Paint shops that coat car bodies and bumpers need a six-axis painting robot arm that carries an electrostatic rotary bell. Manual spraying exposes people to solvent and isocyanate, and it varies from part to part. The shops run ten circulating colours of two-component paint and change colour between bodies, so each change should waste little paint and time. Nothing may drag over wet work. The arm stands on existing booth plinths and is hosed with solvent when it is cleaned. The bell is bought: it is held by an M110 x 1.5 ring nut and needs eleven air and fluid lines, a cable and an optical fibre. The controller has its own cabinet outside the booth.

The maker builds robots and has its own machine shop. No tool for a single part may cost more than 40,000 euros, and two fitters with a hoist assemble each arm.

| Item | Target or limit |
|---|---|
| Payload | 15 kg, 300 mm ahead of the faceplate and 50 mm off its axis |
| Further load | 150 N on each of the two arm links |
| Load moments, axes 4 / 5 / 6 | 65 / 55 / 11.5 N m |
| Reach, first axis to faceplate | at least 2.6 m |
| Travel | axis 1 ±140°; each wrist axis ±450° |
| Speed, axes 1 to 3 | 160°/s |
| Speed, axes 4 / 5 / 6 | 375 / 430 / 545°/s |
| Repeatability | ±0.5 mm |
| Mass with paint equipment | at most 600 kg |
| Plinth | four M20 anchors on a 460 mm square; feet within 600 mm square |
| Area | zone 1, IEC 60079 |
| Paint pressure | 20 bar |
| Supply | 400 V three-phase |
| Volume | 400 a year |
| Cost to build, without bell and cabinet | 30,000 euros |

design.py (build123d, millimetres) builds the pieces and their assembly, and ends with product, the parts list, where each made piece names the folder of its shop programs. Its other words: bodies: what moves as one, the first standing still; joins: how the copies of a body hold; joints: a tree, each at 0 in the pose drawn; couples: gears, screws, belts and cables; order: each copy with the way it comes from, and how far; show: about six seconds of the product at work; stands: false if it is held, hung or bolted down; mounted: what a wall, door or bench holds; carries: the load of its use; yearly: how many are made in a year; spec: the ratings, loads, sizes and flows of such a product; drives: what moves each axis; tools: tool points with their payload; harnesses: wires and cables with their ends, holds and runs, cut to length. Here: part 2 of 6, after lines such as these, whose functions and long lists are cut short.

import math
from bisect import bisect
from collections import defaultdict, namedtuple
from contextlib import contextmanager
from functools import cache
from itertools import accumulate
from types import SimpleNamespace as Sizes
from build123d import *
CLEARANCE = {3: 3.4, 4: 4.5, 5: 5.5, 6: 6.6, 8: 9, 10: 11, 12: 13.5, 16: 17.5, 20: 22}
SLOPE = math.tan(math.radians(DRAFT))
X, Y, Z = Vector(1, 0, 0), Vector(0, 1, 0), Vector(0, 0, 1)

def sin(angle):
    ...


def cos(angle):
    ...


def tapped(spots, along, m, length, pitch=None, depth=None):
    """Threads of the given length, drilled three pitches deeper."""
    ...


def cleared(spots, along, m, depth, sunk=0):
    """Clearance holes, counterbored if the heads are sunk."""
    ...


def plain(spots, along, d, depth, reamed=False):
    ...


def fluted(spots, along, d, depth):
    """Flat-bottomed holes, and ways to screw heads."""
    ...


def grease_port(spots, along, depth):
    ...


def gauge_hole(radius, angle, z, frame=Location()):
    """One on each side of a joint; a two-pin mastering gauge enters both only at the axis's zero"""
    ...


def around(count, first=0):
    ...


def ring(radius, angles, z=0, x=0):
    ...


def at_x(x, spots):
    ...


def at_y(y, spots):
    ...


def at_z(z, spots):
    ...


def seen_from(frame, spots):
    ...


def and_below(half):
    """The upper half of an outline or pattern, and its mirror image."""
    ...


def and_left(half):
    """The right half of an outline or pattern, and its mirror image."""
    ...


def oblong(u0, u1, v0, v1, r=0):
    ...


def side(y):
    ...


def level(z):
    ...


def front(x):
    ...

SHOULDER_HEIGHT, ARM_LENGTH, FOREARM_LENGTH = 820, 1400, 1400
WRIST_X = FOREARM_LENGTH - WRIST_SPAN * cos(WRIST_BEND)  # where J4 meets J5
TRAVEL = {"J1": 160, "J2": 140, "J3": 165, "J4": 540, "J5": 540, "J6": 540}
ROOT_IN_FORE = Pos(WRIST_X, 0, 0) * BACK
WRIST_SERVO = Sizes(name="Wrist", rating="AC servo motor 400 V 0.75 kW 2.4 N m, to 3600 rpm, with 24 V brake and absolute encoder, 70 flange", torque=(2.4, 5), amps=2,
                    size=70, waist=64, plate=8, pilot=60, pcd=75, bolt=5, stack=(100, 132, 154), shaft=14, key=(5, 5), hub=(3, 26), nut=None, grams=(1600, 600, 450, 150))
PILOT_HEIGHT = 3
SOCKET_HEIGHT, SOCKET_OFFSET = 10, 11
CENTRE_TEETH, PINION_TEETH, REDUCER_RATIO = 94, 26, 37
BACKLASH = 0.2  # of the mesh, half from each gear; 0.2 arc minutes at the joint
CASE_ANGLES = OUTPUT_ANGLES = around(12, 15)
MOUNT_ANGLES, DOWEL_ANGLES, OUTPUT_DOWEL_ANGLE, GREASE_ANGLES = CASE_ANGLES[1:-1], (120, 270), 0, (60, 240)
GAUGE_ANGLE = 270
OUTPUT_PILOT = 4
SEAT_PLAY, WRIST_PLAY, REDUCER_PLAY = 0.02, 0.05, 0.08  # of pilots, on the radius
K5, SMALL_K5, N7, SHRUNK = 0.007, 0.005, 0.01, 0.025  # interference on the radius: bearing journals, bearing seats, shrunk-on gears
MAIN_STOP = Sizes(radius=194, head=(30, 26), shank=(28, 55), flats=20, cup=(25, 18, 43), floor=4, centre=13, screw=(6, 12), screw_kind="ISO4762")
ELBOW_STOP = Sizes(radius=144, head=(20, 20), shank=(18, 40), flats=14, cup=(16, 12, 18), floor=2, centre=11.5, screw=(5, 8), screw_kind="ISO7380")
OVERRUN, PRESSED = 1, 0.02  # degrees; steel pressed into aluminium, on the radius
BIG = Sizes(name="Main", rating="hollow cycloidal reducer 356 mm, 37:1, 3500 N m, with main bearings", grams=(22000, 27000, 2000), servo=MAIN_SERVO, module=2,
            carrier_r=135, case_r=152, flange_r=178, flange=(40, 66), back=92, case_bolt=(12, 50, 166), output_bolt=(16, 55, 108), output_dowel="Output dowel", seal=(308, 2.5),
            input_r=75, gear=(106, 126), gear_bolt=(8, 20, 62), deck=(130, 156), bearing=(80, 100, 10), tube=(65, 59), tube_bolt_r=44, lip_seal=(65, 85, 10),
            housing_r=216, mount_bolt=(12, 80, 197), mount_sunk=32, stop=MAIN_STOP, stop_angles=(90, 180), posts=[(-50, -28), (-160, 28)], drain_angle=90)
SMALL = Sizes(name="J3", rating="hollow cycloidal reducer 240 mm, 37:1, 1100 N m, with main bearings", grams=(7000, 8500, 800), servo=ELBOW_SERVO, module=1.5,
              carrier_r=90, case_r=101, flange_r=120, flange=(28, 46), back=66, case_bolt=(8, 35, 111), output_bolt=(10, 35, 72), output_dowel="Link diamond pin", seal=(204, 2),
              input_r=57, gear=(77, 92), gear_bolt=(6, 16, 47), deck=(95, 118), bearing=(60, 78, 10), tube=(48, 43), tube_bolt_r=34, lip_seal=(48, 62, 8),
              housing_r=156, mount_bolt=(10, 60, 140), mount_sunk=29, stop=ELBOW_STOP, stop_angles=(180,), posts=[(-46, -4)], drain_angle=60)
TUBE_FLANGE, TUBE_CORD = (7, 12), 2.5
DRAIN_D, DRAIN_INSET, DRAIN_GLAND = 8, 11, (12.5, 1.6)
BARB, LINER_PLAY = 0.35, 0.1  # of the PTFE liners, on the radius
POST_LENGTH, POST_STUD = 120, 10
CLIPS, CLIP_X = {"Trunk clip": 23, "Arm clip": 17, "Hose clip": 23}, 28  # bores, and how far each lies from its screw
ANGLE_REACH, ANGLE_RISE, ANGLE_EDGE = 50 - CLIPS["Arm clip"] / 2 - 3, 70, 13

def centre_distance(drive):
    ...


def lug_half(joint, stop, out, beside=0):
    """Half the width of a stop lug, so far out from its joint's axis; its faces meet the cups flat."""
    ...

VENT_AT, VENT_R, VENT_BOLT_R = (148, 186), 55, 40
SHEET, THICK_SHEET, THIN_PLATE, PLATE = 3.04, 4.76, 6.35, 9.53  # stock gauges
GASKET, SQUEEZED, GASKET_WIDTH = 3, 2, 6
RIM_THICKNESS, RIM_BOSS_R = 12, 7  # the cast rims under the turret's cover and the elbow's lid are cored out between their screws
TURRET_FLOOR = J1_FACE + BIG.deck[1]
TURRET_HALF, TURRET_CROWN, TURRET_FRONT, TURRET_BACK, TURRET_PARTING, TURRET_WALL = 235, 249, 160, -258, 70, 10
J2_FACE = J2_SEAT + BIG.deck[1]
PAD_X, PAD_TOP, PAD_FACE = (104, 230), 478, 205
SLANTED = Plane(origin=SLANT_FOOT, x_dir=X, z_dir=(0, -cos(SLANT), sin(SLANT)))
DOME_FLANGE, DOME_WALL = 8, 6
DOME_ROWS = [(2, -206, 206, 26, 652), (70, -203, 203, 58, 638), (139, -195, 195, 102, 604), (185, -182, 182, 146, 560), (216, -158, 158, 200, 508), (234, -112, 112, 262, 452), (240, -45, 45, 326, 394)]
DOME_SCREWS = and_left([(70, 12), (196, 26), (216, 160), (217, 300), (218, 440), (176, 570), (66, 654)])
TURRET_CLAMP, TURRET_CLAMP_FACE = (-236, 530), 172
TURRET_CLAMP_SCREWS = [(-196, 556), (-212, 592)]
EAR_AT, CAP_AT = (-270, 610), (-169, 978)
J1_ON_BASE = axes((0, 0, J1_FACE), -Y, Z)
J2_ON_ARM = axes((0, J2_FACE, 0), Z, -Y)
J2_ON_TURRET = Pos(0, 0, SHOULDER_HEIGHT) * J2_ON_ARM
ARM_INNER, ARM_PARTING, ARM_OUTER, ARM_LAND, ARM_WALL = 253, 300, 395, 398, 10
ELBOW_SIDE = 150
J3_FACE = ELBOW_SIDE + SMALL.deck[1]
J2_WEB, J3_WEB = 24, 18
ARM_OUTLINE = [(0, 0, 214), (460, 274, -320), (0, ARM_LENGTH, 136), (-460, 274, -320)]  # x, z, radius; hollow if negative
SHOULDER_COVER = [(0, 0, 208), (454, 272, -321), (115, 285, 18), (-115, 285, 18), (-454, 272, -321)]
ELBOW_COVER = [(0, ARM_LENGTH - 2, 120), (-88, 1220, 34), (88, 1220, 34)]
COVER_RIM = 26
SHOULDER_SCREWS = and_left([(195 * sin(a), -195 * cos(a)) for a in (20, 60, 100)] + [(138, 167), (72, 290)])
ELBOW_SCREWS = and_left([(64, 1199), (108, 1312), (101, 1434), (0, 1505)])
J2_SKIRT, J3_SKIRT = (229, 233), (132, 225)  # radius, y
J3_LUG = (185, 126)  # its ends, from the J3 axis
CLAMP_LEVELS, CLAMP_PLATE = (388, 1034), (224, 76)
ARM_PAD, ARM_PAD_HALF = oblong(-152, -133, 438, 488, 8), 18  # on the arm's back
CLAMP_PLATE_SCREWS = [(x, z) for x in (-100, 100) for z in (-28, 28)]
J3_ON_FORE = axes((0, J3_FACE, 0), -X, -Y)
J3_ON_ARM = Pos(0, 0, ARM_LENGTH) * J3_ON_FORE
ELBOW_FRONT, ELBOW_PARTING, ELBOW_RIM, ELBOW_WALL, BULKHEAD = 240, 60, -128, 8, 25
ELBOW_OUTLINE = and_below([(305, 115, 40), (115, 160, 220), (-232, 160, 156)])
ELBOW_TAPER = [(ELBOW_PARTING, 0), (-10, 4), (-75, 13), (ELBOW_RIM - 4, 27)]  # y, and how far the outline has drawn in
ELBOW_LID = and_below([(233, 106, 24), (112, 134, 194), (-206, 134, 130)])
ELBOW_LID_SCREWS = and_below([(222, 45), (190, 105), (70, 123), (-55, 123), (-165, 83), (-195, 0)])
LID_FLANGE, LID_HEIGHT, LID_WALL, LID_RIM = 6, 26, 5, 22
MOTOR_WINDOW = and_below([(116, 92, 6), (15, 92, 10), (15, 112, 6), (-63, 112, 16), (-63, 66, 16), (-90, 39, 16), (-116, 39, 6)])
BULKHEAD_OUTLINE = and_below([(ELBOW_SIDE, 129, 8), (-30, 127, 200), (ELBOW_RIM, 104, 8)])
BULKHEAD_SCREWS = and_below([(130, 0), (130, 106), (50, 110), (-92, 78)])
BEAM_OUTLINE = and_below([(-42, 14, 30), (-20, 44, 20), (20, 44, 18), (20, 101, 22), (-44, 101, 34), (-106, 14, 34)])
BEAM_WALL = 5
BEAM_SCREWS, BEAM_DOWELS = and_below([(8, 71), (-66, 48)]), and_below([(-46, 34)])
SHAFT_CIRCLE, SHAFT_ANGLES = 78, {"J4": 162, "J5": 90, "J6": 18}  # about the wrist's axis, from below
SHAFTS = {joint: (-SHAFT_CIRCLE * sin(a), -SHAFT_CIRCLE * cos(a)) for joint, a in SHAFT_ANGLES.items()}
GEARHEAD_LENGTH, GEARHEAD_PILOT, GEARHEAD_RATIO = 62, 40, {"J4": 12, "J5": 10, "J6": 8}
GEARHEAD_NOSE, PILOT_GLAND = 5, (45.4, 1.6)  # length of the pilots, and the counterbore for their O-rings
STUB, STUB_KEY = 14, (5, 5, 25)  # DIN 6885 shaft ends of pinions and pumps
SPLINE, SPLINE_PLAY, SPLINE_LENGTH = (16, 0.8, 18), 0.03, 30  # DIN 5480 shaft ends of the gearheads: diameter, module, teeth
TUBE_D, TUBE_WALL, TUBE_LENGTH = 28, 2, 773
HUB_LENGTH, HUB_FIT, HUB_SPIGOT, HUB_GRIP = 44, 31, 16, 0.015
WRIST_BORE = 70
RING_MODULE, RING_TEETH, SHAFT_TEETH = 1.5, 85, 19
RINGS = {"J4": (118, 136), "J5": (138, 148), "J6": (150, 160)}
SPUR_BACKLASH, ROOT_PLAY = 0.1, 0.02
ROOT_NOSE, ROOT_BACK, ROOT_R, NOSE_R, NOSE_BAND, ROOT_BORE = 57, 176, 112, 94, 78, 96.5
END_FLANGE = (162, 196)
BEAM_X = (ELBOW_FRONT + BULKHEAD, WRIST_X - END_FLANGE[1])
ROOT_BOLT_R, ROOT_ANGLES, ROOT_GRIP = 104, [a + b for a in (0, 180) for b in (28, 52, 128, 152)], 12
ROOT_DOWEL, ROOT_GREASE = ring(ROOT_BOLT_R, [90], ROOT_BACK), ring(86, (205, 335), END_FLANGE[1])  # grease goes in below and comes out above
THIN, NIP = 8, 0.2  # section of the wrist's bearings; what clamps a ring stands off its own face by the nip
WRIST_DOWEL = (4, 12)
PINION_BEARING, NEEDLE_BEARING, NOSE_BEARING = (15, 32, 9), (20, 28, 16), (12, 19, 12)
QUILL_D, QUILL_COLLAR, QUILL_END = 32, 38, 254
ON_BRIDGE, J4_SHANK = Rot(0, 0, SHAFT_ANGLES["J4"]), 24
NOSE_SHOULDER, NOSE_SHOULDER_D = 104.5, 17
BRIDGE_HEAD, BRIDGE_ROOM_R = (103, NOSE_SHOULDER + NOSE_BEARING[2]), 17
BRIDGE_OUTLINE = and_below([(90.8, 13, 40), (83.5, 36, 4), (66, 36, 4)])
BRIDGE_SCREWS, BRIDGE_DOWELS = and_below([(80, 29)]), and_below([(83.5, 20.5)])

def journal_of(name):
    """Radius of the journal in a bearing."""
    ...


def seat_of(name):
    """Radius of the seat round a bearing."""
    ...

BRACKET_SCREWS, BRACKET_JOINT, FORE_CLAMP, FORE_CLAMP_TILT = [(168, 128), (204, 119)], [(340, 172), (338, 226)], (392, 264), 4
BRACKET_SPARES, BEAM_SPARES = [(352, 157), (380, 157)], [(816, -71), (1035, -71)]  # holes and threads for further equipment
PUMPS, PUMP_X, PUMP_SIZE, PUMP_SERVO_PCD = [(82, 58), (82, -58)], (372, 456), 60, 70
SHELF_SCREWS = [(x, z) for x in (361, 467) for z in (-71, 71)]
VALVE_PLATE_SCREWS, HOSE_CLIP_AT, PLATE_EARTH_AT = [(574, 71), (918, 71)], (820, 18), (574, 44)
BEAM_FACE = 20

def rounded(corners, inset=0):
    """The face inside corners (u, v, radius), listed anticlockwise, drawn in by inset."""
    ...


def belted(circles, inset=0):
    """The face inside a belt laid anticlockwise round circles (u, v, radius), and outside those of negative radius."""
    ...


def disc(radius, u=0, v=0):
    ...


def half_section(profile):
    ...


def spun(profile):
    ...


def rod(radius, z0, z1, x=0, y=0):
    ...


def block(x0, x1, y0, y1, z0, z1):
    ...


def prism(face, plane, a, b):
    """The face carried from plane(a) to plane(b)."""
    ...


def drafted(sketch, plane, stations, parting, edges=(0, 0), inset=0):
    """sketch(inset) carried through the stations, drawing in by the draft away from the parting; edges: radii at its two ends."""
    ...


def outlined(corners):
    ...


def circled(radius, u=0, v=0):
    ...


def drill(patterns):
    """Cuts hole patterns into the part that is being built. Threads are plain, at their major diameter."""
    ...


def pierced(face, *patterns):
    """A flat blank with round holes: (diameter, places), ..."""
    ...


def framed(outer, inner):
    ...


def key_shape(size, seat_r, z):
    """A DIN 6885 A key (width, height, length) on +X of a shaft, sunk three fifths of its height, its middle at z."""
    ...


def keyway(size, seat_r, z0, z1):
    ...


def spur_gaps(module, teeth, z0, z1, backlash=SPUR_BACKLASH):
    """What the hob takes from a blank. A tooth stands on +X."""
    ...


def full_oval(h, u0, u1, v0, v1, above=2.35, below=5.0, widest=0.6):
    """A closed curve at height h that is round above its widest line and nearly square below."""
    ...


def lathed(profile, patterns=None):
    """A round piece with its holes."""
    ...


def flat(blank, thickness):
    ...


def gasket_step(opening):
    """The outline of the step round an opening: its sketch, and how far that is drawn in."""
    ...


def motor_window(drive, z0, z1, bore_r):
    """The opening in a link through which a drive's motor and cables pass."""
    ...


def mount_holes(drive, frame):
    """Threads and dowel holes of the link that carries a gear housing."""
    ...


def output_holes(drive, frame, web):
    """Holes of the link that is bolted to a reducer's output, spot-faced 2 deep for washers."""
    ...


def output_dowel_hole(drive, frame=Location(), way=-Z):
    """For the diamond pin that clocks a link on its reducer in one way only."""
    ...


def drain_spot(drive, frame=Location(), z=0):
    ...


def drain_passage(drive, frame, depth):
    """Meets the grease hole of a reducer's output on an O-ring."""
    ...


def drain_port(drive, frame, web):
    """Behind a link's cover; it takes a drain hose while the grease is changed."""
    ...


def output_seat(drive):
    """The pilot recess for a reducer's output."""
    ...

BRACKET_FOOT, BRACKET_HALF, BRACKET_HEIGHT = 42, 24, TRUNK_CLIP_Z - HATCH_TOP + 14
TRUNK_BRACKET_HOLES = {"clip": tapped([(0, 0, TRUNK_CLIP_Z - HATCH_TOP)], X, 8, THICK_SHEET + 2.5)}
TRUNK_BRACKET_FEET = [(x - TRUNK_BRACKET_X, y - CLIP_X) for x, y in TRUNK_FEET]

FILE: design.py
def make_trunk_bracket():
    """Holds the harness on the J1 axis; the clip's screw faces the pedestal's window"""
    t = THICK_SHEET
    with BuildPart() as bracket:
        extrude(side(0) * rounded([(0, 0, 2 * t), (BRACKET_FOOT, 0), (BRACKET_FOOT, t), (t, t, t), (t, BRACKET_HEIGHT), (0, BRACKET_HEIGHT)]), BRACKET_HALF, both=True)
        with BuildSketch():
            with Locations(TRUNK_BRACKET_FEET):
                Circle(CLEARANCE[6] / 2)
        extrude(amount=t, mode=Mode.SUBTRACT)
        drill(TRUNK_BRACKET_HOLES)
    return bracket.part


VENT_O_RING = (43, 2.5)
VENT_FLANGE = [(12, 2, 1), (24, 2), (24, 0, 0.3), (VENT_R - 2, 0, 0.5), (VENT_R - 2, 18, 2), (47, 18, 1), (47, 12), (12, 12, 1)]
VENT_THREAD = (24, 1.5)
VENT_HOLES = {"mount": cleared(ring(VENT_BOLT_R, around(4, 45), 12), -Z, 5, 13)}


def make_vent_flange():
    return lathed(VENT_FLANGE, VENT_HOLES)


# ---------------------------------------------------------------- turret


def turret_outline(inset, floor=TURRET_FLOOR - 60):
    shoulder = 190
    x = TURRET_HALF - shoulder
    z = SHOULDER_HEIGHT + math.sqrt((TURRET_CROWN - shoulder + 0.5) ** 2 - x**2)
    return belted([(TURRET_HALF - 45, floor, 45), (x, z, shoulder), (0, SHOULDER_HEIGHT, TURRET_CROWN), (-x, z, shoulder), (45 - TURRET_HALF, floor, 45)], inset)


def dome_rim(inset=0):
    """The outline of the motor cover on its slanted joint."""
    return belted([(158, 70, 70), (-68, 404, 300), (0, 462, 215), (68, 404, 300), (-158, 70, 70)], inset)


def slant(h):
    return SLANTED.offset(h)


def beyond_slant(h):
    return prism(rounded(oblong(-400, 400, -200, 900)), slant, h, 600)


@cache
def turret_body(stock=0):
    with BuildPart() as body:
        add(drafted(turret_outline, side, (TURRET_BACK, TURRET_PARTING, TURRET_FRONT), TURRET_PARTING, (30, 12)))
        # The round foot shows between the pads and runs out into the front wall.
        blend = Edge.make_spline([(BIG.housing_r, 0, 420), (196, 0, 470), (172, 0, 510), (150, 0, 570)], tangents=[Z, (-0.25, 0, 1)])
        walls = Wire.make_polygon([blend @ 1, (0, 0, 570), (0, 0, TURRET_FLOOR - 20), (BIG.housing_r, 0, TURRET_FLOOR - 20), blend @ 0], close=False)
        foot = Solid.revolve(Face(Wire([blend, *walls.edges()])), 180, Axis.Z)
        add(foot & block(-300, 300, TURRET_FRONT - 20, 300, 0, 900))
        for hand in (1, -1):
            x0, x1 = sorted(hand * x for x in PAD_X)
            add(drafted(outlined(oblong(x0, x1, TURRET_FLOOR - 40, PAD_TOP, 14)), side, (TURRET_FRONT - 30, PAD_FACE), TURRET_FRONT - 30, (0, 5)))
            x0, x1 = sorted(hand * x for x in (PAD_X[0] + 22, PAD_X[1] - 13))
            add(drafted(outlined(oblong(x0, x1, TURRET_FLOOR + 12, PAD_TOP - 12, 9)), side, (PAD_FACE - 12, PAD_FACE + 1), PAD_FACE + 1, (4, 0)), mode=Mode.SUBTRACT)
        x, z = EAR_AT
        ear = [(x + 60, z + 20, 6), (x - 22, z + 15, 12), (x - 22, z - 11, 12), (x + 60, z - 52, 6)]
        add(drafted(outlined(ear), side, (TURRET_PARTING - 14, TURRET_PARTING, TURRET_PARTING + 14), TURRET_PARTING, (3, 3)))
        for spot in TURRET_CLAMP_SCREWS:
            add(drafted(circled(13, *spot), side, (TURRET_FRONT - 12, TURRET_CLAMP_FACE + stock), TURRET_FRONT - 12))
        add(block(-400, 400, -400, 400, 0, TURRET_FLOOR - stock), mode=Mode.SUBTRACT)
        add(beyond_slant(stock), mode=Mode.SUBTRACT)
    return body.part


@cache
def turret_room():
    """Purged motor room, open to both gear housings and to the cover"""
    with BuildPart() as room:
        add(drafted(turret_outline, side, (TURRET_BACK + TURRET_WALL, TURRET_PARTING, TURRET_FRONT - 14), TURRET_PARTING, (20, 10), inset=TURRET_WALL))
        add(block(-400, 400, -400, 400, 0, TURRET_FLOOR + 14), mode=Mode.SUBTRACT)
        add(beyond_slant(-RIM_THICKNESS), mode=Mode.SUBTRACT)
        add([prism(disc(RIM_BOSS_R, *spot), slant, -20, 0) for spot in DOME_SCREWS], mode=Mode.SUBTRACT)
        seat = BIG.deck[1]
        add(J1_ON_BASE * spun([(0, seat - 30), (216, seat - 30), (212, seat + 36, 5), (0, seat + 36)]), mode=Mode.SUBTRACT)
        add(J2_ON_TURRET * spun([(0, seat - 30), (246, seat - 30), (246, seat + 14), (220, seat + 14), (211, seat + 36, 3), (0, seat + 36)]), mode=Mode.SUBTRACT)
        add(J1_ON_BASE * motor_window(BIG, seat - 50, seat + 60, 128))
        add(J2_ON_TURRET * motor_window(BIG, seat - 60, seat + 60, 178))
        add(prism(dome_rim(COVER_RIM), slant, -24, 30))
    return room.part


TURRET_OPENING = (dome_rim, COVER_RIM)
TURRET_HOLES = {
    **dict(zip(("J1", "J1 dowels"), mount_holes(BIG, J1_ON_BASE))),
    **dict(zip(("J2", "J2 dowels"), mount_holes(BIG, J2_ON_TURRET))),
    "cover": tapped([SLANTED.from_local_coords(spot) for spot in DOME_SCREWS], -SLANTED.z_dir, 6, 14),
    "clamp": tapped(at_y(TURRET_CLAMP_FACE, TURRET_CLAMP_SCREWS), -Y, 6, 14),
    "ear": plain(at_y(TURRET_PARTING + 14, [EAR_AT]), -Y, 16, 29),
    "cap": tapped(at_y(TURRET_FRONT, [CAP_AT]), -Y, 12, 22)._replace(seat_d=22, seat_depth=2),
}


def make_turret():
    with BuildPart() as turret:
        add(turret_body())
        add(turret_room(), mode=Mode.SUBTRACT)
        add(J2_ON_TURRET * rod(BIG.housing_r + 0.3, 100, BIG.deck[1]), mode=Mode.SUBTRACT)
        extrude(SLANTED * gasket_step(TURRET_OPENING), SQUEEZED, both=True, mode=Mode.SUBTRACT)
        drill(TURRET_HOLES)
    return turret.part


DOME_FULLNESS = [dict(below=n, widest=w) for n, w in zip((6, 5.5, 4.6, 3.8, 3.2, 2.7, 2.4), (0.6, 0.58, 0.56, 0.54, 0.52, 0.5, 0.5))]
DOME_HOLES = {"rim": cleared(at_z(DOME_FLANGE + 1, DOME_SCREWS), -Z, 6, DOME_FLANGE + 2, sunk=1)}


def turret_cover_body(stock=0):
    """Dome over the J1 and J2 motors"""
    with BuildPart() as cover:
        add(drafted(dome_rim, level, (-stock, DOME_FLANGE + 1), -3))
        loft([Face(full_oval(*row, **n)) for row, n in zip(DOME_ROWS, DOME_FULLNESS)])
    return cover.part


def turret_cover_room():
    sunk, drawn = (10, 0.5, 2, 3, 4.5, DOME_WALL, DOME_WALL), (DOME_WALL, DOME_WALL + 0.5, DOME_WALL, DOME_WALL, 5, 3, 1)
    with BuildPart() as room:
        loft([Face(full_oval(h - s, u0 + w, u1 - w, v0 + w, v1 - w, **n)) for (h, u0, u1, v0, v1), n, s, w in zip(DOME_ROWS, DOME_FULLNESS, sunk, drawn)])
    return room.part


def make_turret_cover():
    with BuildPart() as cover:
        add(turret_cover_body())
        add(turret_cover_room(), mode=Mode.SUBTRACT)
        drill(DOME_HOLES)
    return cover.part


# ---------------------------------------------------------------- upper arm


def arm_outline(inset):
    return belted(ARM_OUTLINE, inset)


def shoulder_land(inset=0):
    if inset > 12:
        return belted([SHOULDER_COVER[0], (454, 272, -321), (92, 262, 40), (-92, 262, 40), (-454, 272, -321)], inset)
    return belted(SHOULDER_COVER, inset)


def elbow_land(inset=0):
    return belted(ELBOW_COVER, inset)


@cache
def arm_body(stock=0):
    with BuildPart() as body:
        add(drafted(arm_outline, side, (ARM_INNER, ARM_PARTING, ARM_OUTER), ARM_PARTING, (22, 34)))
        for land in (shoulder_land, elbow_land):
            add(drafted(land, side, (340, ARM_LAND + stock), 340, inset=-SLOPE * (ARM_LAND - 340)))
        for z in CLAMP_LEVELS:
            pad = oblong(-CLAMP_PLATE[0] / 2, CLAMP_PLATE[0] / 2, z - CLAMP_PLATE[1] / 2, z + CLAMP_PLATE[1] / 2, 8)
            add(drafted(outlined(pad), side, (ARM_OUTER - 6, ARM_LAND + stock), ARM_OUTER - 6))
        add(drafted(outlined(ARM_PAD), side, (ARM_PARTING - ARM_PAD_HALF, ARM_PARTING, ARM_PARTING + ARM_PAD_HALF), ARM_PARTING, (4, 4)))
        # Skirts hide the two reducers.
        r, lip = J2_SKIRT[0], J2_FACE - J2_SKIRT[1]
        add(J2_ON_ARM * Rot(0, 0, 180) * spun([(0, lip), (r - 1.6, lip, 2), (r, J2_FACE - ARM_PARTING), (r - 6, -12), (r - 20, -20), (0, -20)]))
        r, lip = J3_SKIRT[0], J3_FACE - J3_SKIRT[1]
        add(J3_ON_ARM * spun([(0, lip), (r, lip, 1.5), (r + 1.5, -14), (0, -14)]))
        lug = and_left([(lug_half("J3", ELBOW_STOP, out), ARM_LENGTH - out, 3) for out in J3_LUG])  # J3 stop
        add(drafted(outlined(lug), side, (J3_SKIRT[1] + 0.5, ARM_INNER + 4), ARM_INNER + 4))
        add(drafted(circled(BIG.flange_r + 4), side, (200, J2_FACE - OUTPUT_PILOT), 200, (0, 5), inset=-1), mode=Mode.SUBTRACT)
        add(drafted(circled(SMALL.flange_r + 3, 0, ARM_LENGTH), side, (200, J3_FACE - OUTPUT_PILOT), 200, (0, 5), inset=-1), mode=Mode.SUBTRACT)
        # The J2 stop pin runs in a track that ends at a lug
        corner = lug_half("J2", MAIN_STOP, 190, beside=6)
        apex = -lug_half("J2", MAIN_STOP, 0, beside=-12) / math.tan(math.radians(180 - TRAVEL["J2"] - OVERRUN))
        track = [(0, 0, 217), (corner, 190, 6), (0, apex, -12), (-corner, 190, 6)]
        add(drafted(lambda inset: belted(track, inset), side, (J2_SKIRT[1] - 1, J2_SKIRT[1] + 26), J2_SKIRT[1] - 1, inset=-0.6), mode=Mode.SUBTRACT)
    return body.part


CLIP_LEVELS, CLIP_FACE, ARM_EARTH = (226, 1240), 330, (-56, 220)  # harness clips and earth stud inside
ARM_BOSSES = [(CLIP_X, z) for z in CLIP_LEVELS] + [ARM_EARTH]
SHOULDER_OPENING, ARM_TOP_OPENING = (shoulder_land, COVER_RIM), (elbow_land, COVER_RIM)


@cache
def arm_room():
    """Cable way from shoulder to elbow, open under both covers"""
    with BuildPart() as room:
        add(drafted(arm_outline, side, (ARM_INNER + ARM_WALL, ARM_PARTING, ARM_OUTER - ARM_WALL), ARM_PARTING, (14, 26), inset=ARM_WALL))
        for land in (shoulder_land, elbow_land):
            add(prism(land(-12), side, ARM_LAND - 20, ARM_LAND), mode=Mode.SUBTRACT)
        add(J2_ON_ARM * spun([(0, 80), (230, 80), (230, 28), (196, 22), (192, -J2_WEB + 8, 6), (140, -J2_WEB + 8), (128, -J2_WEB - 2), (0, -J2_WEB - 2)]), mode=Mode.SUBTRACT)
        add(J3_ON_ARM * spun([(0, 60), (142, 60), (140, -J3_WEB + 6, 5), (98, -J3_WEB + 6), (88, -J3_WEB - 2), (0, -J3_WEB - 2)]), mode=Mode.SUBTRACT)
        for z in CLAMP_LEVELS:
            for x0, x1 in ((-150, -86), (86, 150)):
                add(prism(rounded(oblong(x0, x1, z - 42, z + 42, 10)), side, ARM_LAND - 22, ARM_LAND), mode=Mode.SUBTRACT)
        for spot in ARM_BOSSES:
            add(drafted(circled(13, *spot), side, (ARM_INNER, CLIP_FACE + 2), ARM_INNER), mode=Mode.SUBTRACT)
        for land in (shoulder_land, elbow_land):
            add(prism(land(COVER_RIM), side, ARM_LAND - 30, ARM_LAND + 10))
        add(J2_ON_ARM * rod(62, -40, 20))
        add(J3_ON_ARM * rod(48, -40, 20))
    return room.part


ARM_HOLES = {
    "J2": output_holes(BIG, J2_ON_ARM, J2_WEB),
    "J3": output_holes(SMALL, J3_ON_ARM, J3_WEB),
    "J2 dowel": output_dowel_hole(BIG, J2_ON_ARM),
    "J3 dowel": output_dowel_hole(SMALL, J3_ON_ARM),
    "J2 drain": drain_passage(BIG, J2_ON_ARM, J2_WEB / 2),
    "J3 drain": drain_passage(SMALL, J3_ON_ARM, J3_WEB / 2),
    "J2 drain port": drain_port(BIG, J2_ON_ARM, J2_WEB),
    "J3 drain port": drain_port(SMALL, J3_ON_ARM, J3_WEB),
    "J2 gauge": gauge_hole(J2_SKIRT[0] - 1, GAUGE_ANGLE, BIG.flange[1] - 15, J2_ON_ARM),
    "J3 gauge": gauge_hole(J3_SKIRT[0] + 0.5, GAUGE_ANGLE, SMALL.flange[1] - 15, J3_ON_ARM),
    "covers": tapped(at_y(ARM_LAND, SHOULDER_SCREWS + ELBOW_SCREWS), -Y, 6, 13),
    "plates": tapped(at_y(ARM_LAND, [(x, level_z + z) for level_z in CLAMP_LEVELS for x, z in CLAMP_PLATE_SCREWS]), -Y, 6, 13),
    "clips": tapped(at_y(CLIP_FACE + 2, ARM_BOSSES), -Y, 8, 18)._replace(seat_d=26, seat_depth=2),
}


def make_upper_arm():
    with BuildPart() as arm:
        add(arm_body())
        add(arm_room(), mode=Mode.SUBTRACT)
        add([J2_ON_ARM * output_seat(BIG), J3_ON_ARM * output_seat(SMALL)], mode=Mode.SUBTRACT)
        for opening in (SHOULDER_OPENING, ARM_TOP_OPENING):
            extrude(side(ARM_LAND) * gasket_step(opening), SQUEEZED, both=True, mode=Mode.SUBTRACT)
        drill(ARM_HOLES)
    return arm.part


def make_shoulder_cover():
    return flat(pierced(shoulder_land(), (CLEARANCE[6], SHOULDER_SCREWS)), SHEET)


def make_arm_top_cover():
    return flat(pierced(elbow_land(), (CLEARANCE[6], ELBOW_SCREWS)), SHEET)


# ---------------------------------------------------------------- elbow


def elbow_shell(inset, near, edge):
    with BuildPart() as shell:
        loft([side(y) * rounded(ELBOW_OUTLINE, inset + drawn) for y, drawn in ELBOW_TAPER])
        add(drafted(outlined(ELBOW_OUTLINE), side, (ELBOW_PARTING, near), ELBOW_PARTING, (0, edge), inset))
    return shell.part


@cache
def elbow_body(stock=0):
    with BuildPart() as body:
        add(elbow_shell(0, ELBOW_SIDE + 3, 8))
        add(block(-400, ELBOW_FRONT + stock, ELBOW_RIM - stock, ELBOW_SIDE + stock + bool(stock), -300, 300), mode=Mode.INTERSECT)
    return body.part


@cache
def elbow_room():
    """Purged room of the J3, wrist and pump motors"""
    with BuildPart() as room:
        add(elbow_shell(ELBOW_WALL, ELBOW_SIDE - 12, 8))
        add(block(-400, ELBOW_FRONT - 29, ELBOW_RIM + RIM_THICKNESS, 300, -300, 300), mode=Mode.INTERSECT)
        add([prism(disc(RIM_BOSS_R, *spot), side, ELBOW_RIM, ELBOW_RIM + 19) for spot in ELBOW_LID_SCREWS], mode=Mode.SUBTRACT)
        seat = SMALL.deck[1]
        add(J3_ON_FORE * spun([(0, seat), (164, seat), (160, seat + 30, 4), (0, seat + 30)]), mode=Mode.SUBTRACT)
        add(prism(rounded(oblong(150, 260, 102, 180, 8)), side, ELBOW_SIDE - 24, ELBOW_SIDE), mode=Mode.SUBTRACT)
        add(J3_ON_FORE * motor_window(SMALL, seat - 10, seat + 50, 112))
        add(prism(rounded(ELBOW_LID, LID_RIM), side, ELBOW_RIM - 10, ELBOW_RIM + 24))
        add(prism(rounded(MOTOR_WINDOW), front, ELBOW_FRONT - 40, ELBOW_FRONT + 30))
    return room.part


ELBOW_LID_OPENING = (outlined(ELBOW_LID), LID_RIM)
ELBOW_HOLES = {
    **dict(zip(("J3", "J3 dowels"), mount_holes(SMALL, J3_ON_FORE))),
    "lid": tapped(at_y(ELBOW_RIM, ELBOW_LID_SCREWS), Y, 6, 12),
    "bulkhead": tapped(at_x(ELBOW_FRONT, BULKHEAD_SCREWS), -X, 10, 19),
    "dowels": plain(at_x(ELBOW_FRONT, [(130, 52), (-92, -56)]), -X, 8, 13, reamed=True),
    "bracket": tapped(at_y(ELBOW_SIDE, BRACKET_SCREWS), -Y, 8, 16),
}


def make_elbow_housing():
    with BuildPart() as housing:
        add(elbow_body())
        add(elbow_room(), mode=Mode.SUBTRACT)
        extrude(side(ELBOW_RIM) * gasket_step(ELBOW_LID_OPENING), SQUEEZED, both=True, mode=Mode.SUBTRACT)
        drill(ELBOW_HOLES)
    return housing.part


LID_HOLES = {"rim": cleared(at_z(LID_FLANGE + 1, ELBOW_LID_SCREWS), -Z, 6, LID_FLANGE + 2, sunk=1)}


def lid_crown(rows):
    """rows: height, and how far the outline has drawn in."""
    with BuildPart() as crown:
        loft([level(z) * rounded([(u, v, max(r, 62)) for u, v, r in ELBOW_LID], drawn) for z, drawn in rows])
    return crown.part


def elbow_lid_room():
    return lid_crown([(-4, 24), (8, 27), (17, 37), (LID_HEIGHT - LID_WALL, 57)])


def elbow_lid_body(stock=0):
    with BuildPart() as lid:
        add(drafted(outlined(ELBOW_LID), level, (-stock, LID_FLANGE + 1), -3))
        add(lid_crown([(LID_FLANGE, 19), (15, 24), (22, 35), (LID_HEIGHT, 56)]))
    return lid.part


def make_elbow_lid():
    with BuildPart() as lid:
        add(elbow_lid_body())
        add(elbow_lid_room(), mode=Mode.SUBTRACT)
        drill(LID_HOLES)
    return lid.part


# ---------------------------------------------------------------- forearm


def square_pattern(centres, pcd):
    return [(y + p.X, z + p.Y) for y, z in centres for p in ring(pcd / 2, around(4, 45))]


BULKHEAD_HOLES = {
    "elbow": cleared(at_x(BEAM_X[0], BULKHEAD_SCREWS), -X, 10, BULKHEAD + 1, sunk=11),
    "beam dowels": plain(at_x(BEAM_X[0], BEAM_DOWELS), -X, 6, 8, reamed=True),
    "beam": cleared(at_x(ELBOW_FRONT, BEAM_SCREWS), X, 10, BULKHEAD + 1, sunk=11),
    "dowels": plain(ELBOW_HOLES["dowels"].spots, X, 8, 13, reamed=True),
    "gearheads": tapped(at_x(ELBOW_FRONT, square_pattern(SHAFTS.values(), WRIST_SERVO.pcd)), X, 5, 12),
    "pumps": tapped(at_x(ELBOW_FRONT, square_pattern(PUMPS, PUMP_SERVO_PCD)), X, 5, 12),
}


BULKHEAD_OPENING, BULKHEAD_PILOTS = (outlined(MOTOR_WINDOW), 0), [*SHAFTS.values(), *PUMPS]
GASKET_ISLAND = 0.5  # the groove is this much wider than its gasket


def make_bulkhead():
    """Root plate of the forearm; it carries the wrist gearheads and the pump servos on its back, and shuts the purged room with a gasket and five O-rings."""
    with BuildPart() as bulkhead:
        extrude(front(ELBOW_FRONT) * pierced(rounded(BULKHEAD_OUTLINE), (GEARHEAD_PILOT, BULKHEAD_PILOTS)), BULKHEAD, dir=X)
        extrude(front(ELBOW_FRONT) * framed(gasket_step(BULKHEAD_OPENING), rounded(MOTOR_WINDOW, GASKET_ISLAND)), SQUEEZED, dir=X, mode=Mode.SUBTRACT)
        extrude([front(ELBOW_FRONT) * disc(PILOT_GLAND[0] / 2, *spot) for spot in BULKHEAD_PILOTS], PILOT_GLAND[1], dir=X, mode=Mode.SUBTRACT)
        drill(BULKHEAD_HOLES)
    return bulkhead.part


@cache
def beam_section():
    """Three cells for the shafts round a channel for the hoses."""
    with BuildSketch() as cells:
        add(rounded(BEAM_OUTLINE, BEAM_WALL))
        with Locations(BEAM_SCREWS):
            Circle(11, mode=Mode.SUBTRACT)
        for hand in (1, -1):
            with Locations(Rot(0, 0, 180 + hand * 36) * Pos(62, 0)):
                Rectangle(44, 12, mode=Mode.SUBTRACT)
        offset(amount=-2.5, kind=Kind.INTERSECTION)
        offset(amount=2.5)
    return Face(rounded(BEAM_OUTLINE).outer_wire(), [cell.outer_wire() for cell in cells.faces()])


BEAM_HOLES = {
    "root": tapped(at_x(BEAM_X[0], BEAM_SCREWS), X, 10, 29),
    "root dowels": plain(at_x(BEAM_X[0], BEAM_DOWELS), X, 6, 11, reamed=True),
    "tip": tapped(at_x(BEAM_X[1], BEAM_SCREWS), -X, 10, 30),
    "tip dowels": plain(at_x(BEAM_X[1], BEAM_DOWELS), -X, 6, 11, reamed=True),
    "side": tapped(at_y(BEAM_FACE, SHELF_SCREWS + VALVE_PLATE_SCREWS + BEAM_SPARES), -Y, 6, 14),
}


def make_forearm_beam():
    with BuildPart() as beam:
        extrude(front(BEAM_X[0]) * beam_section(), BEAM_X[1] - BEAM_X[0], dir=X)
        drill(BEAM_HOLES)
    return beam.part


def on_root(x, spots):
    return seen_from(ROOT_IN_FORE.inverse(), at_x(x, spots))


# The tail of the nested J5 and J6 sleeves slides in a bearing in the end flange, which holds their ring gears true to the pinions
TAIL_BEARING, TAIL_SEAT = END_FLANGE[0] + 1, seat_of("Inner wrist bearing")
TAIL_SHOULDER = TAIL_BEARING + THIN
LINER_CATCH, TAIL_SEAL, TAIL_END = TAIL_SHOULDER + 14, TAIL_SHOULDER + 6, TAIL_SHOULDER + 8

END_FLANGE_PROFILE = [(TAIL_SEAT, END_FLANGE[0], 0.5), (ROOT_BORE - ROOT_PLAY, END_FLANGE[0], 1), (ROOT_BORE - ROOT_PLAY, ROOT_BACK), (ROOT_R, ROOT_BACK, 0.5), (ROOT_R, END_FLANGE[1], 3),
                      (WRIST_BORE / 2, END_FLANGE[1], 1), (WRIST_BORE / 2, LINER_CATCH), (42, LINER_CATCH), (42, TAIL_SEAL), (44, TAIL_SEAL), (44, TAIL_SHOULDER, 0.8), (TAIL_SEAT, TAIL_SHOULDER)]
PINION_SPOTS = ring(SHAFT_CIRCLE, SHAFT_ANGLES.values())
END_FLANGE_HOLES = {
    "beam": cleared(on_root(WRIST_X - END_FLANGE[0], BEAM_SCREWS), Z, 10, 35, sunk=11),
    "root": tapped(ring(ROOT_BOLT_R, ROOT_ANGLES, ROOT_BACK), Z, 5, 15, depth=21),
    "dowels": plain(on_root(BEAM_X[1], BEAM_DOWELS), -Z, 6, 8, reamed=True),
    "root dowel": plain(ROOT_DOWEL, Z, 6, 11, reamed=True),
    "bridge": tapped(seen_from(ON_BRIDGE, at_z(END_FLANGE[0], BRIDGE_SCREWS)), Z, 6, 14),
    "bridge dowels": plain(seen_from(ON_BRIDGE, at_z(END_FLANGE[0], BRIDGE_DOWELS)), Z, WRIST_DOWEL[0], 7, reamed=True),
    "grease": grease_port(ROOT_GREASE, -Z, END_FLANGE[1] - END_FLANGE[0] + 1),
}


def make_end_flange():
    with BuildPart() as flange:
        revolve(half_section(END_FLANGE_PROFILE), Axis.Z)
        with Locations(PINION_SPOTS):
            add(rod(QUILL_D / 2, *END_FLANGE), mode=Mode.SUBTRACT)
        drill(END_FLANGE_HOLES)
    return flange.part


REAR_BEARING = (QUILL_END - 4 - PINION_BEARING[2], QUILL_END - 4)
NEEDLE_SEAT, NEEDLE_END = NEEDLE_BEARING[1] / 2 - N7, END_FLANGE[0] + NEEDLE_BEARING[2]
QUILL = [(NEEDLE_SEAT, END_FLANGE[0], 0.4), (QUILL_D / 2 + PRESSED, END_FLANGE[0], 0.5), (QUILL_D / 2 + PRESSED, END_FLANGE[1]), (QUILL_COLLAR / 2, END_FLANGE[1], 0.3), (QUILL_COLLAR / 2, QUILL_END, 0.5),
         (seat_of("Pinion bearing"), QUILL_END, 0.5), (seat_of("Pinion bearing"), REAR_BEARING[0]), (13, REAR_BEARING[0]), (13, NEEDLE_END), (NEEDLE_SEAT, NEEDLE_END)]
QUILL_GROOVE = (16.85, PINION_BEARING[1] / 2, REAR_BEARING[1], REAR_BEARING[1] + 1.3)  # DIN 472, 32 mm


def make_pinion_quill():
    """Sets a pinion's bearings 75 apart: J5's peak torque puts 4.3 kN on the needles (C0 20 kN) and 1.1 kN on the balls (C0 2.85 kN)"""
    return grooved(QUILL, QUILL_GROOVE)


NOSE_SEAT = NOSE_BEARING[1] / 2 - N7
BRIDGE_HOLES = {"screws": cleared(at_z(BRIDGE_HEAD[0], BRIDGE_SCREWS), Z, 6, END_FLANGE[0] - BRIDGE_HEAD[0] + 1),
                "dowels": plain(at_z(END_FLANGE[0], BRIDGE_DOWELS), -Z, WRIST_DOWEL[0], 7, reamed=True)}


def make_pinion_bridge():
    """At J4's rated torque the pinion tilts 0.3 mrad and its flanks bear 1000 MPa; the peak puts 3.3 kN on the needles (C0 7.1 kN)"""
    with BuildPart() as bridge:
        extrude(level(BRIDGE_HEAD[0]) * rounded(BRIDGE_OUTLINE), END_FLANGE[0] - BRIDGE_HEAD[0], dir=Z)
        add(block(0, ROOT_R, -BRIDGE_ROOM_R, BRIDGE_ROOM_R, BRIDGE_HEAD[1], END_FLANGE[0]), mode=Mode.SUBTRACT)
        add([rod(NOSE_SEAT, NOSE_SHOULDER, BRIDGE_HEAD[1], SHAFT_CIRCLE), rod(NOSE_SHOULDER_D / 2, *BRIDGE_HEAD, SHAFT_CIRCLE)], mode=Mode.SUBTRACT)
        drill(BRIDGE_HOLES)
    return bridge.part


def make_shaft_tube():
    with BuildPart() as tube:
        extrude(framed(disc(TUBE_D / 2), disc(TUBE_D / 2 - TUBE_WALL)), TUBE_LENGTH, dir=Z)
    return tube.part


def hub_profile(bore):
    spigot, end = TUBE_D / 2 - TUBE_WALL - 0.15, HUB_LENGTH + HUB_SPIGOT
    return [(bore / 2, 0, 1.2), (TUBE_D / 2, 0, 1), (TUBE_D / 2, HUB_LENGTH), (spigot, HUB_LENGTH), (spigot, end, 0.8), (9.5, end), (9.5, HUB_FIT), (bore / 2, HUB_FIT)]


def make_shaft_hub():
    """Keyed and pressed onto its pinion."""
    with BuildPart() as hub:
        revolve(half_section(hub_profile(STUB)), Axis.Z)
        add(keyway(STUB_KEY, STUB / 2, 0, HUB_LENGTH + HUB_SPIGOT), mode=Mode.SUBTRACT)
    return hub.part


SPLINE_BORE = SPLINE[0] - 2 * SPLINE[1]


def spline_outline(hub):
    """The corners of a gearhead's splined shaft end, or of the hole for it; the 30 degree flanks are straight"""
    d, module, teeth = SPLINE
    middle, root, tip = (d - module) / 2, d / 2 - 1.1 * module, d / 2 + (0 if hub else -0.1 * module)
    half = lambda r: 90 / teeth + math.degrees(((middle - r) * sin(30) / cos(30) + hub * SPLINE_PLAY / 2) / middle)
    return [(r * cos(a + hand * half(r)), r * sin(a + hand * half(r))) for a in around(teeth) for hand, r in ((-1, root), (-1, tip), (1, tip), (1, root))]


def make_spline_hub():
    """Slides, greased, on its gearhead: it takes up the beam's growth with heat, and what the two ends lie out of line."""
    with BuildPart() as hub:
        revolve(half_section(hub_profile(SPLINE_BORE)), Axis.Z)
        with BuildSketch():
            Polygon(*spline_outline(hub=True), align=None)
        extrude(amount=HUB_FIT, mode=Mode.SUBTRACT)
    return hub.part


CIRCLIP_GROOVE = (7.15, REAR_BEARING[1], REAR_BEARING[1] + 1.3)  # DIN 471, 15 mm
PINION_KEY_Z = QUILL_END + 16
RACEWAY, NOSE_RACEWAY, STUB_SEAT = NEEDLE_BEARING[0] / 2 - 0.015, NOSE_BEARING[0] / 2 - 0.015, STUB / 2 + HUB_GRIP


def wrist_pinion_profile(joint):
    (a, b), tip, journal = RINGS[joint], RING_MODULE * (SHAFT_TEETH + 2) / 2, journal_of("Pinion bearing")
    nose, shank = ([(0, BRIDGE_HEAD[0]), (NOSE_RACEWAY, BRIDGE_HEAD[0], 0.8), (NOSE_RACEWAY, a - 0.5)], J4_SHANK / 2) if joint == "J4" else ([(0, a - 0.5)], RACEWAY)
    return [*nose, (tip, a - 0.5, 0.5), (tip, b + 0.5), (shank, b + 0.5), (shank, REAR_BEARING[0], shank - RACEWAY + 0.5), (journal, REAR_BEARING[0]), (journal, QUILL_END),
            (STUB_SEAT, QUILL_END + 1), (STUB_SEAT, QUILL_END + 31, 0.8), (0, QUILL_END + 31)]


def groove(r0, r1, z0, z1):
    return spun([(r0, z0), (r1, z0), (r1, z1), (r0, z1)])


def make_wrist_pinion(joint):
    with BuildPart() as pinion:
        revolve(half_section(wrist_pinion_profile(joint)), Axis.Z)
        add(groove(CIRCLIP_GROOVE[0], 9, *CIRCLIP_GROOVE[1:]), mode=Mode.SUBTRACT)
        add(key_shape(STUB_KEY, STUB / 2, PINION_KEY_Z), mode=Mode.SUBTRACT)
        add(spur_gaps(RING_MODULE, SHAFT_TEETH, RINGS[joint][0] - 1, RINGS[joint][1] + 1), mode=Mode.SUBTRACT)
    return pinion.part


# ---------------------------------------------------------------- drives of J1, J2 and J3


def gear_housing_profile(drive):
    face, (deck, top), seat = drive.flange[1], drive.deck, drive.case_r + REDUCER_PLAY
    (_, bearing_d, bearing_w), (_, seal_d, seal_w), neck = drive.bearing, drive.lip_seal, drive.tube[0] / 2 + 3
    return [(seat, face, 0.5), (drive.housing_r, face, 2), (drive.housing_r, top, 1), (seal_d / 2, top, 0.8), (seal_d / 2, top - seal_w), (neck, top - seal_w),
            (neck, deck + bearing_w + 1), (bearing_d / 2 - 3, deck + bearing_w + 1), (bearing_d / 2 - 3, deck + bearing_w), (bearing_d / 2 - N7, deck + bearing_w), (bearing_d / 2 - N7, deck, 0.5),
            (seat - 1, deck), (seat - 1, drive.back + 2), (seat, drive.back + 2)]


def pinion_pocket(drive):
    """Radius and floor of the room round the pinion."""
    return drive.module * (PINION_TEETH + 2) / 2 + 2.5, drive.back + 2


def gear_housing_holes(drive):
    face, top, servo = drive.flange[1], drive.deck[1], drive.servo
    (case_m, case_length, case_r), (mount_m, _, mount_r) = drive.case_bolt, drive.mount_bolt
    holes = {
        "case": tapped(ring(case_r, CASE_ANGLES, face), Z, case_m, case_length - face + drive.flange[0] + 3),
        "mount": cleared(ring(mount_r, MOUNT_ANGLES, face), Z, mount_m, top - face + 1, sunk=drive.mount_sunk),
        "stop": fluted(ring(drive.stop.radius, drive.stop_angles, face), Z, drive.stop.shank[0], drive.stop.shank[1] + 1),
        "gauge": gauge_hole(drive.housing_r, GAUGE_ANGLE, face + 15),
        "motor": tapped(ring(servo.pcd / 2, around(4, 45), top, centre_distance(drive)), -Z, servo.bolt, 2 * servo.bolt - 1 + (servo.bolt < 10)),
        "dowels": plain(ring(mount_r, DOWEL_ANGLES, top), -Z, 8, 13, reamed=True),
        "post": tapped(at_z(top, drive.posts), -Z, 8, POST_STUD + 3),
    }
    for a in GREASE_ANGLES:
        holes[f"grease {a}"] = grease_port(ring(drive.housing_r, [a], drive.gear[0] + 3), Vector(-cos(a), -sin(a), 0), drive.housing_r - drive.case_r + 3)
    return holes


def make_gear_housing(drive):
    """Carries the reducer on one face and the motor on the other, and holds their grease."""
    (pocket_r, pocket_floor), top = pinion_pocket(drive), drive.deck[1]
    with BuildPart() as housing:
        revolve(half_section(gear_housing_profile(drive)), Axis.Z)
        add(rod(pocket_r, pocket_floor, top, centre_distance(drive)), mode=Mode.SUBTRACT)
        add(rod(drive.servo.pilot / 2, top - PILOT_HEIGHT - 1, top, centre_distance(drive)), mode=Mode.SUBTRACT)
        drill(gear_housing_holes(drive))
    return housing.part


def input_bore(drive):
    return drive.tube[0] / 2 + 2


def centre_gear_profile(drive):
    (a, b), deck, tip, bore, hub = drive.gear, drive.deck[0], drive.module * (CENTRE_TEETH + 2) / 2, input_bore(drive), drive.bearing[0] / 2 + K5
    end = deck + drive.bearing[2]
    return [(bore + 7, a, 0.5), (tip, a, 0.5), (tip, b, 0.5), (hub + 2.5, b), (hub + 2.5, deck), (hub, deck), (hub, end, 0.6), (bore, end, 0.5), (bore, a + 5), (bore + 7, a + 5)]


def centre_gear_holes(drive):
    m, _, radius = drive.gear_bolt
    return {"input": cleared(ring(radius, around(6), drive.gear[1]), -Z, m, drive.gear[1] - drive.gear[0] + 1, sunk=m + 0.5)}


def make_centre_gear(drive):
    with BuildPart() as gear:
        revolve(half_section(centre_gear_profile(drive)), Axis.Z)
        drill(centre_gear_holes(drive))
        add(spur_gaps(drive.module, CENTRE_TEETH, drive.gear[0] - 1, drive.gear[1] + 1, BACKLASH), mode=Mode.SUBTRACT)
    return gear.part


def motor_pinion_profile(drive):
    bore, tip, top = drive.servo.shaft / 2, drive.module * (PINION_TEETH + 2) / 2, drive.deck[1]
    a, b, hub = top - drive.servo.hub[1], top - drive.servo.hub[0], drive.module * (PINION_TEETH / 2 - 2)
    return [(bore, a, 0.5), (tip, a, 0.8), (tip, drive.gear[1] + 1, 0.5), (hub, drive.gear[1] + 1), (hub, b, 0.5), (bore, b, 0.5)]


def make_motor_pinion(drive):
    with BuildPart() as pinion:
        revolve(half_section(motor_pinion_profile(drive)), Axis.Z)
        add(keyway(drive.servo.key, drive.servo.shaft / 2, 0, drive.deck[1]), mode=Mode.SUBTRACT)
        add(spur_gaps(drive.module, PINION_TEETH, drive.gear[0] - 2, drive.gear[1] + 2, BACKLASH), mode=Mode.SUBTRACT)
    return pinion.part


def cable_tube_profile(drive):
    (outer, inner), (a, b), end, rim = [d / 2 for d in drive.tube], TUBE_FLANGE, drive.deck[1] + 4, drive.tube_bolt_r + 6
    return [(inner, a, 2), (rim, a, 0.5), (rim, b, 0.5), (outer, b), (outer, end, 1), (inner, end)]


def cable_tube_holes(drive):
    return {"flange": cleared(ring(drive.tube_bolt_r, around(4), TUBE_FLANGE[0]), Z, 5, 6)}


def make_cable_tube(drive):
    return lathed(cable_tube_profile(drive), cable_tube_holes(drive))


def tube_liner_profile(drive):
    bore, end = drive.tube[1] / 2, drive.deck[1] + 4
    return [(bore - 4, 2, 2), (bore + 5, 2, 1), (bore + 5, TUBE_FLANGE[0]), (bore + BARB, TUBE_FLANGE[0]), (bore + BARB, end + 2), (bore - 1, end + 7), (bore - 4, end + 7, 2)]


def tube_liner_waist(drive):
    bore = drive.tube[1] / 2
    return bore - LINER_PLAY, bore + BARB, TUBE_FLANGE[0] + 1, drive.deck[1] + 4.3


def make_tube_liner(drive):
    """Keeps the harness from chafing in a cable tube; its barb springs out past the tube's end."""
    return grooved(tube_liner_profile(drive), tube_liner_waist(drive))


def stop_pin_profile(stop):
    (head, height), (shank, length) = stop.head, stop.shank
    return [(0, -length), (shank / 2 + PRESSED, -length, 1), (shank / 2 + PRESSED, 0), (head / 2, 0), (head / 2, height, 0.5), (0, height)]


def stop_pin_holes(stop):
    return {"cups": tapped([(0, stop.flats / 2, stop.centre)], -Y, stop.screw[0], stop.flats + 2)}


FLATS_START = 0.5


def make_stop_pin(stop):
    r, height = stop.head[0] / 2, stop.head[1]
    with BuildPart() as pin:
        revolve(half_section(stop_pin_profile(stop)), Axis.Z)
        with PolarLocations(0, 2):
            add(block(-r, r, stop.flats / 2, r, FLATS_START, height), mode=Mode.SUBTRACT)
        drill(stop_pin_holes(stop))
    return pin.part


def buffer_profile(stop):
    outside, _, length = stop.cup
    return [(0, 0), (outside / 2, 0, 0.5), (outside / 2, length, 0.3), (0, length)]


def buffer_holes(stop):
    _, bore, length = stop.cup
    return {"cup": cleared([(0, 0, length)], -Z, stop.screw[0], length + 1, sunk=length - stop.floor)._replace(seat_d=bore)}


def make_buffer(stop):
    """Crush cup."""
    return lathed(buffer_profile(stop), buffer_holes(stop))


def make_grease_plug():
    with BuildPart() as plug:
        revolve(half_section([(0, -11), (6, -11, 0.8), (6, -1, 0.5), (0, -1)]), Axis.Z)
        with BuildSketch():
            RegularPolygon(3, 6, major_radius=False)
        extrude(amount=-6, mode=Mode.SUBTRACT)
    return plug.part


POST_HOLES = {"clip": tapped([(0, 0, POST_LENGTH)], -Z, 8, 16)}


def make_post():
    with BuildPart() as post:
        with BuildSketch():
            RegularPolygon(6.5, 6, major_radius=False)
        extrude(amount=POST_LENGTH)
        add(rod(4, -POST_STUD, 0))
        drill(POST_HOLES)
    return post.part


ANGLE_HOLES = {"clip": tapped([(ANGLE_REACH, 0, ANGLE_RISE)], -X, 8, THICK_SHEET + 2.5)}


def make_clip_angle():
    t, top = THICK_SHEET, ANGLE_RISE + ANGLE_EDGE
    with BuildPart() as angle:
        extrude(side(0) * rounded([(-ANGLE_EDGE, 0), (ANGLE_REACH, 0, 2 * t), (ANGLE_REACH, top), (ANGLE_REACH - t, top), (ANGLE_REACH - t, t, t), (-ANGLE_EDGE, t)]), ANGLE_EDGE, both=True)
        add(rod(CLEARANCE[8] / 2, 0, t), mode=Mode.SUBTRACT)
        drill(ANGLE_HOLES)
    return angle.part


# Bought units of the drives.


def make_reducer_case(drive):
    (a, b), (ring_d, cord) = drive.flange, drive.seal
    inner, outer, neck = ring_d / 2 - 0.2 * cord, ring_d / 2 + 1.15 * cord, input_bore(drive) + 10.05
    profile = [(drive.carrier_r + 0.05, 8), (drive.case_r, 8, 2), (drive.case_r, a), (drive.flange_r, a, 1), (drive.flange_r, b, 1), (outer, b), (outer, b - 0.8 * cord), (inner, b - 0.8 * cord), (inner, b),
               (drive.case_r, b), (drive.case_r, drive.back, 1), (neck, drive.back), (neck, drive.back - 5), (drive.carrier_r + 0.05, drive.back - 5),
               (drive.carrier_r + 0.05, b), (drive.carrier_r - 8, b), (drive.carrier_r - 8, a), (drive.carrier_r + 0.05, a)]
    return lathed(profile, {"flange": cleared(ring(drive.case_bolt[2], CASE_ANGLES, a), Z, drive.case_bolt[0], b - a + 1)})


def reducer_output_holes(drive):
    m, _, radius = drive.output_bolt
    return {"link": tapped(ring(radius, OUTPUT_ANGLES), Z, m, 2 * m), "dowel": output_dowel_hole(drive, way=Z), "tube": tapped(ring(drive.tube_bolt_r, around(4), TUBE_FLANGE[1]), Z, 5, 10),
            "grease": plain(drain_spot(drive), Z, DRAIN_D, drive.back)}


def make_reducer_output(drive):
    (a, b), r, bore, recess = drive.flange, drive.carrier_r, input_bore(drive), drive.tube_bolt_r + 6 + SEAT_PLAY
    gland = TUBE_FLANGE[1] + 1.35 * TUBE_CORD
    profile = [(recess, 0, 0.5), (r, 0, 1), (r, a - 0.05), (r - 8.5, a - 0.05), (r - 8.5, b + 0.05), (r, b + 0.05), (r, drive.back - 6), (bore + 10.05, drive.back - 6), (bore + 10.05, b + 0.05), (bore + 14.5, b + 0.05),
               (bore + 14.5, a - 0.05), (bore - 1.8, a - 0.05), (bore - 1.8, gland), (bore, gland), (bore, TUBE_FLANGE[1]), (recess, TUBE_FLANGE[1])]
    return lathed(profile, reducer_output_holes(drive))


def reducer_input_holes(drive):
    return {"gear": tapped(ring(drive.gear_bolt[2], around(6), drive.gear[0]), -Z, drive.gear_bolt[0], drive.gear[0] - drive.back - 2)}


def make_reducer_input(drive):
    (a, b), bore, face = drive.flange, input_bore(drive), drive.gear[0]
    profile = [(bore, a), (bore + 14, a), (bore + 14, b), (bore + 10, b), (bore + 10, drive.back + 2), (drive.input_r, drive.back + 2), (drive.input_r, face), (bore + 7 - SEAT_PLAY, face), (bore + 7 - SEAT_PLAY, face + 4, 0.5), (bore, face + 4)]
    return lathed(profile, reducer_input_holes(drive))


def clipped_square(size, across_corners):
    cut = across_corners * cos(45) - size / 2
    return rounded(and_below([(size / 2, cut), (cut, size / 2), (-cut, size / 2), (-size / 2, cut)]))


def corner_holes(servo):
    return CLEARANCE[servo.bolt], square_pattern([(0, 0)], servo.pcd)


def make_stator(servo):
    end, journal = servo.stack[0], servo.shaft / 2 + 3
    with BuildPart() as stator:
        extrude(pierced(clipped_square(servo.size, servo.pcd + 2.1 * servo.bolt), corner_holes(servo)), servo.plate, dir=Z)
        extrude(clipped_square(servo.size, servo.waist), end, dir=Z)
        revolve(half_section([(0, -PILOT_HEIGHT), (servo.pilot / 2 - SEAT_PLAY, -PILOT_HEIGHT, 0.5), (servo.pilot / 2 - SEAT_PLAY, 0), (0, 0)]), Axis.Z)
        add([rod(journal + 0.05, -PILOT_HEIGHT, end), rod(0.28 * servo.size + 0.5, 20, end - 16)], mode=Mode.SUBTRACT)
        if servo.nut:
            add(groove(servo.pilot / 2 + 0.6, servo.pilot / 2 + 3.3, 0, 1.6), mode=Mode.SUBTRACT)
    return stator.part


def make_rotor(servo):
    (shoulder, end), journal, drum = servo.hub, servo.shaft / 2 + 3, 0.28 * servo.size
    with BuildPart() as rotor:
        revolve(half_section([(0, 1 - end), (servo.shaft / 2, 1 - end, 0.5), (servo.shaft / 2, -shoulder), (journal, -shoulder), (journal, 20.1), (drum, 20.1), (drum, servo.stack[0] - 16.1),
                              (journal, servo.stack[0] - 16.1), (journal, servo.stack[1] - 2), (4, servo.stack[1] - 2), (4, servo.stack[1] + 10), (0, servo.stack[1] + 10)]), Axis.Z)
        add(key_shape((*servo.key, end - shoulder - 9), servo.shaft / 2, -(shoulder + end) / 2))
        if servo.nut:
            add(rod(servo.nut[0] / 2, -end - servo.nut[2] - 1, 1 - end))
    return rotor.part


def make_brake(servo):
    with BuildPart() as brake:
        extrude(level(servo.stack[0]) * framed(clipped_square(servo.size - 4, servo.waist - 2), disc(servo.shaft / 2 + 3.5)), servo.stack[1] - servo.stack[0], dir=Z)
    return brake.part


def add_sockets(z):
    """Keyed power and encoder sockets on a servo's back."""
    for y, width, depth in ((SOCKET_OFFSET, 17, 13), (-SOCKET_OFFSET, 13, 10)):
        add(block(-width / 2, width / 2, y - depth / 2, y + depth / 2, z - 1, z + SOCKET_HEIGHT))


def make_encoder(servo):
    _, a, b = servo.stack
    with BuildPart() as encoder:
        revolve(half_section([(4.5, a), (0.44 * servo.waist, a), (0.42 * servo.waist, b, 3), (0, b), (0, a + 11), (4.5, a + 11)]), Axis.Z)
        add_sockets(b)
    return encoder.part
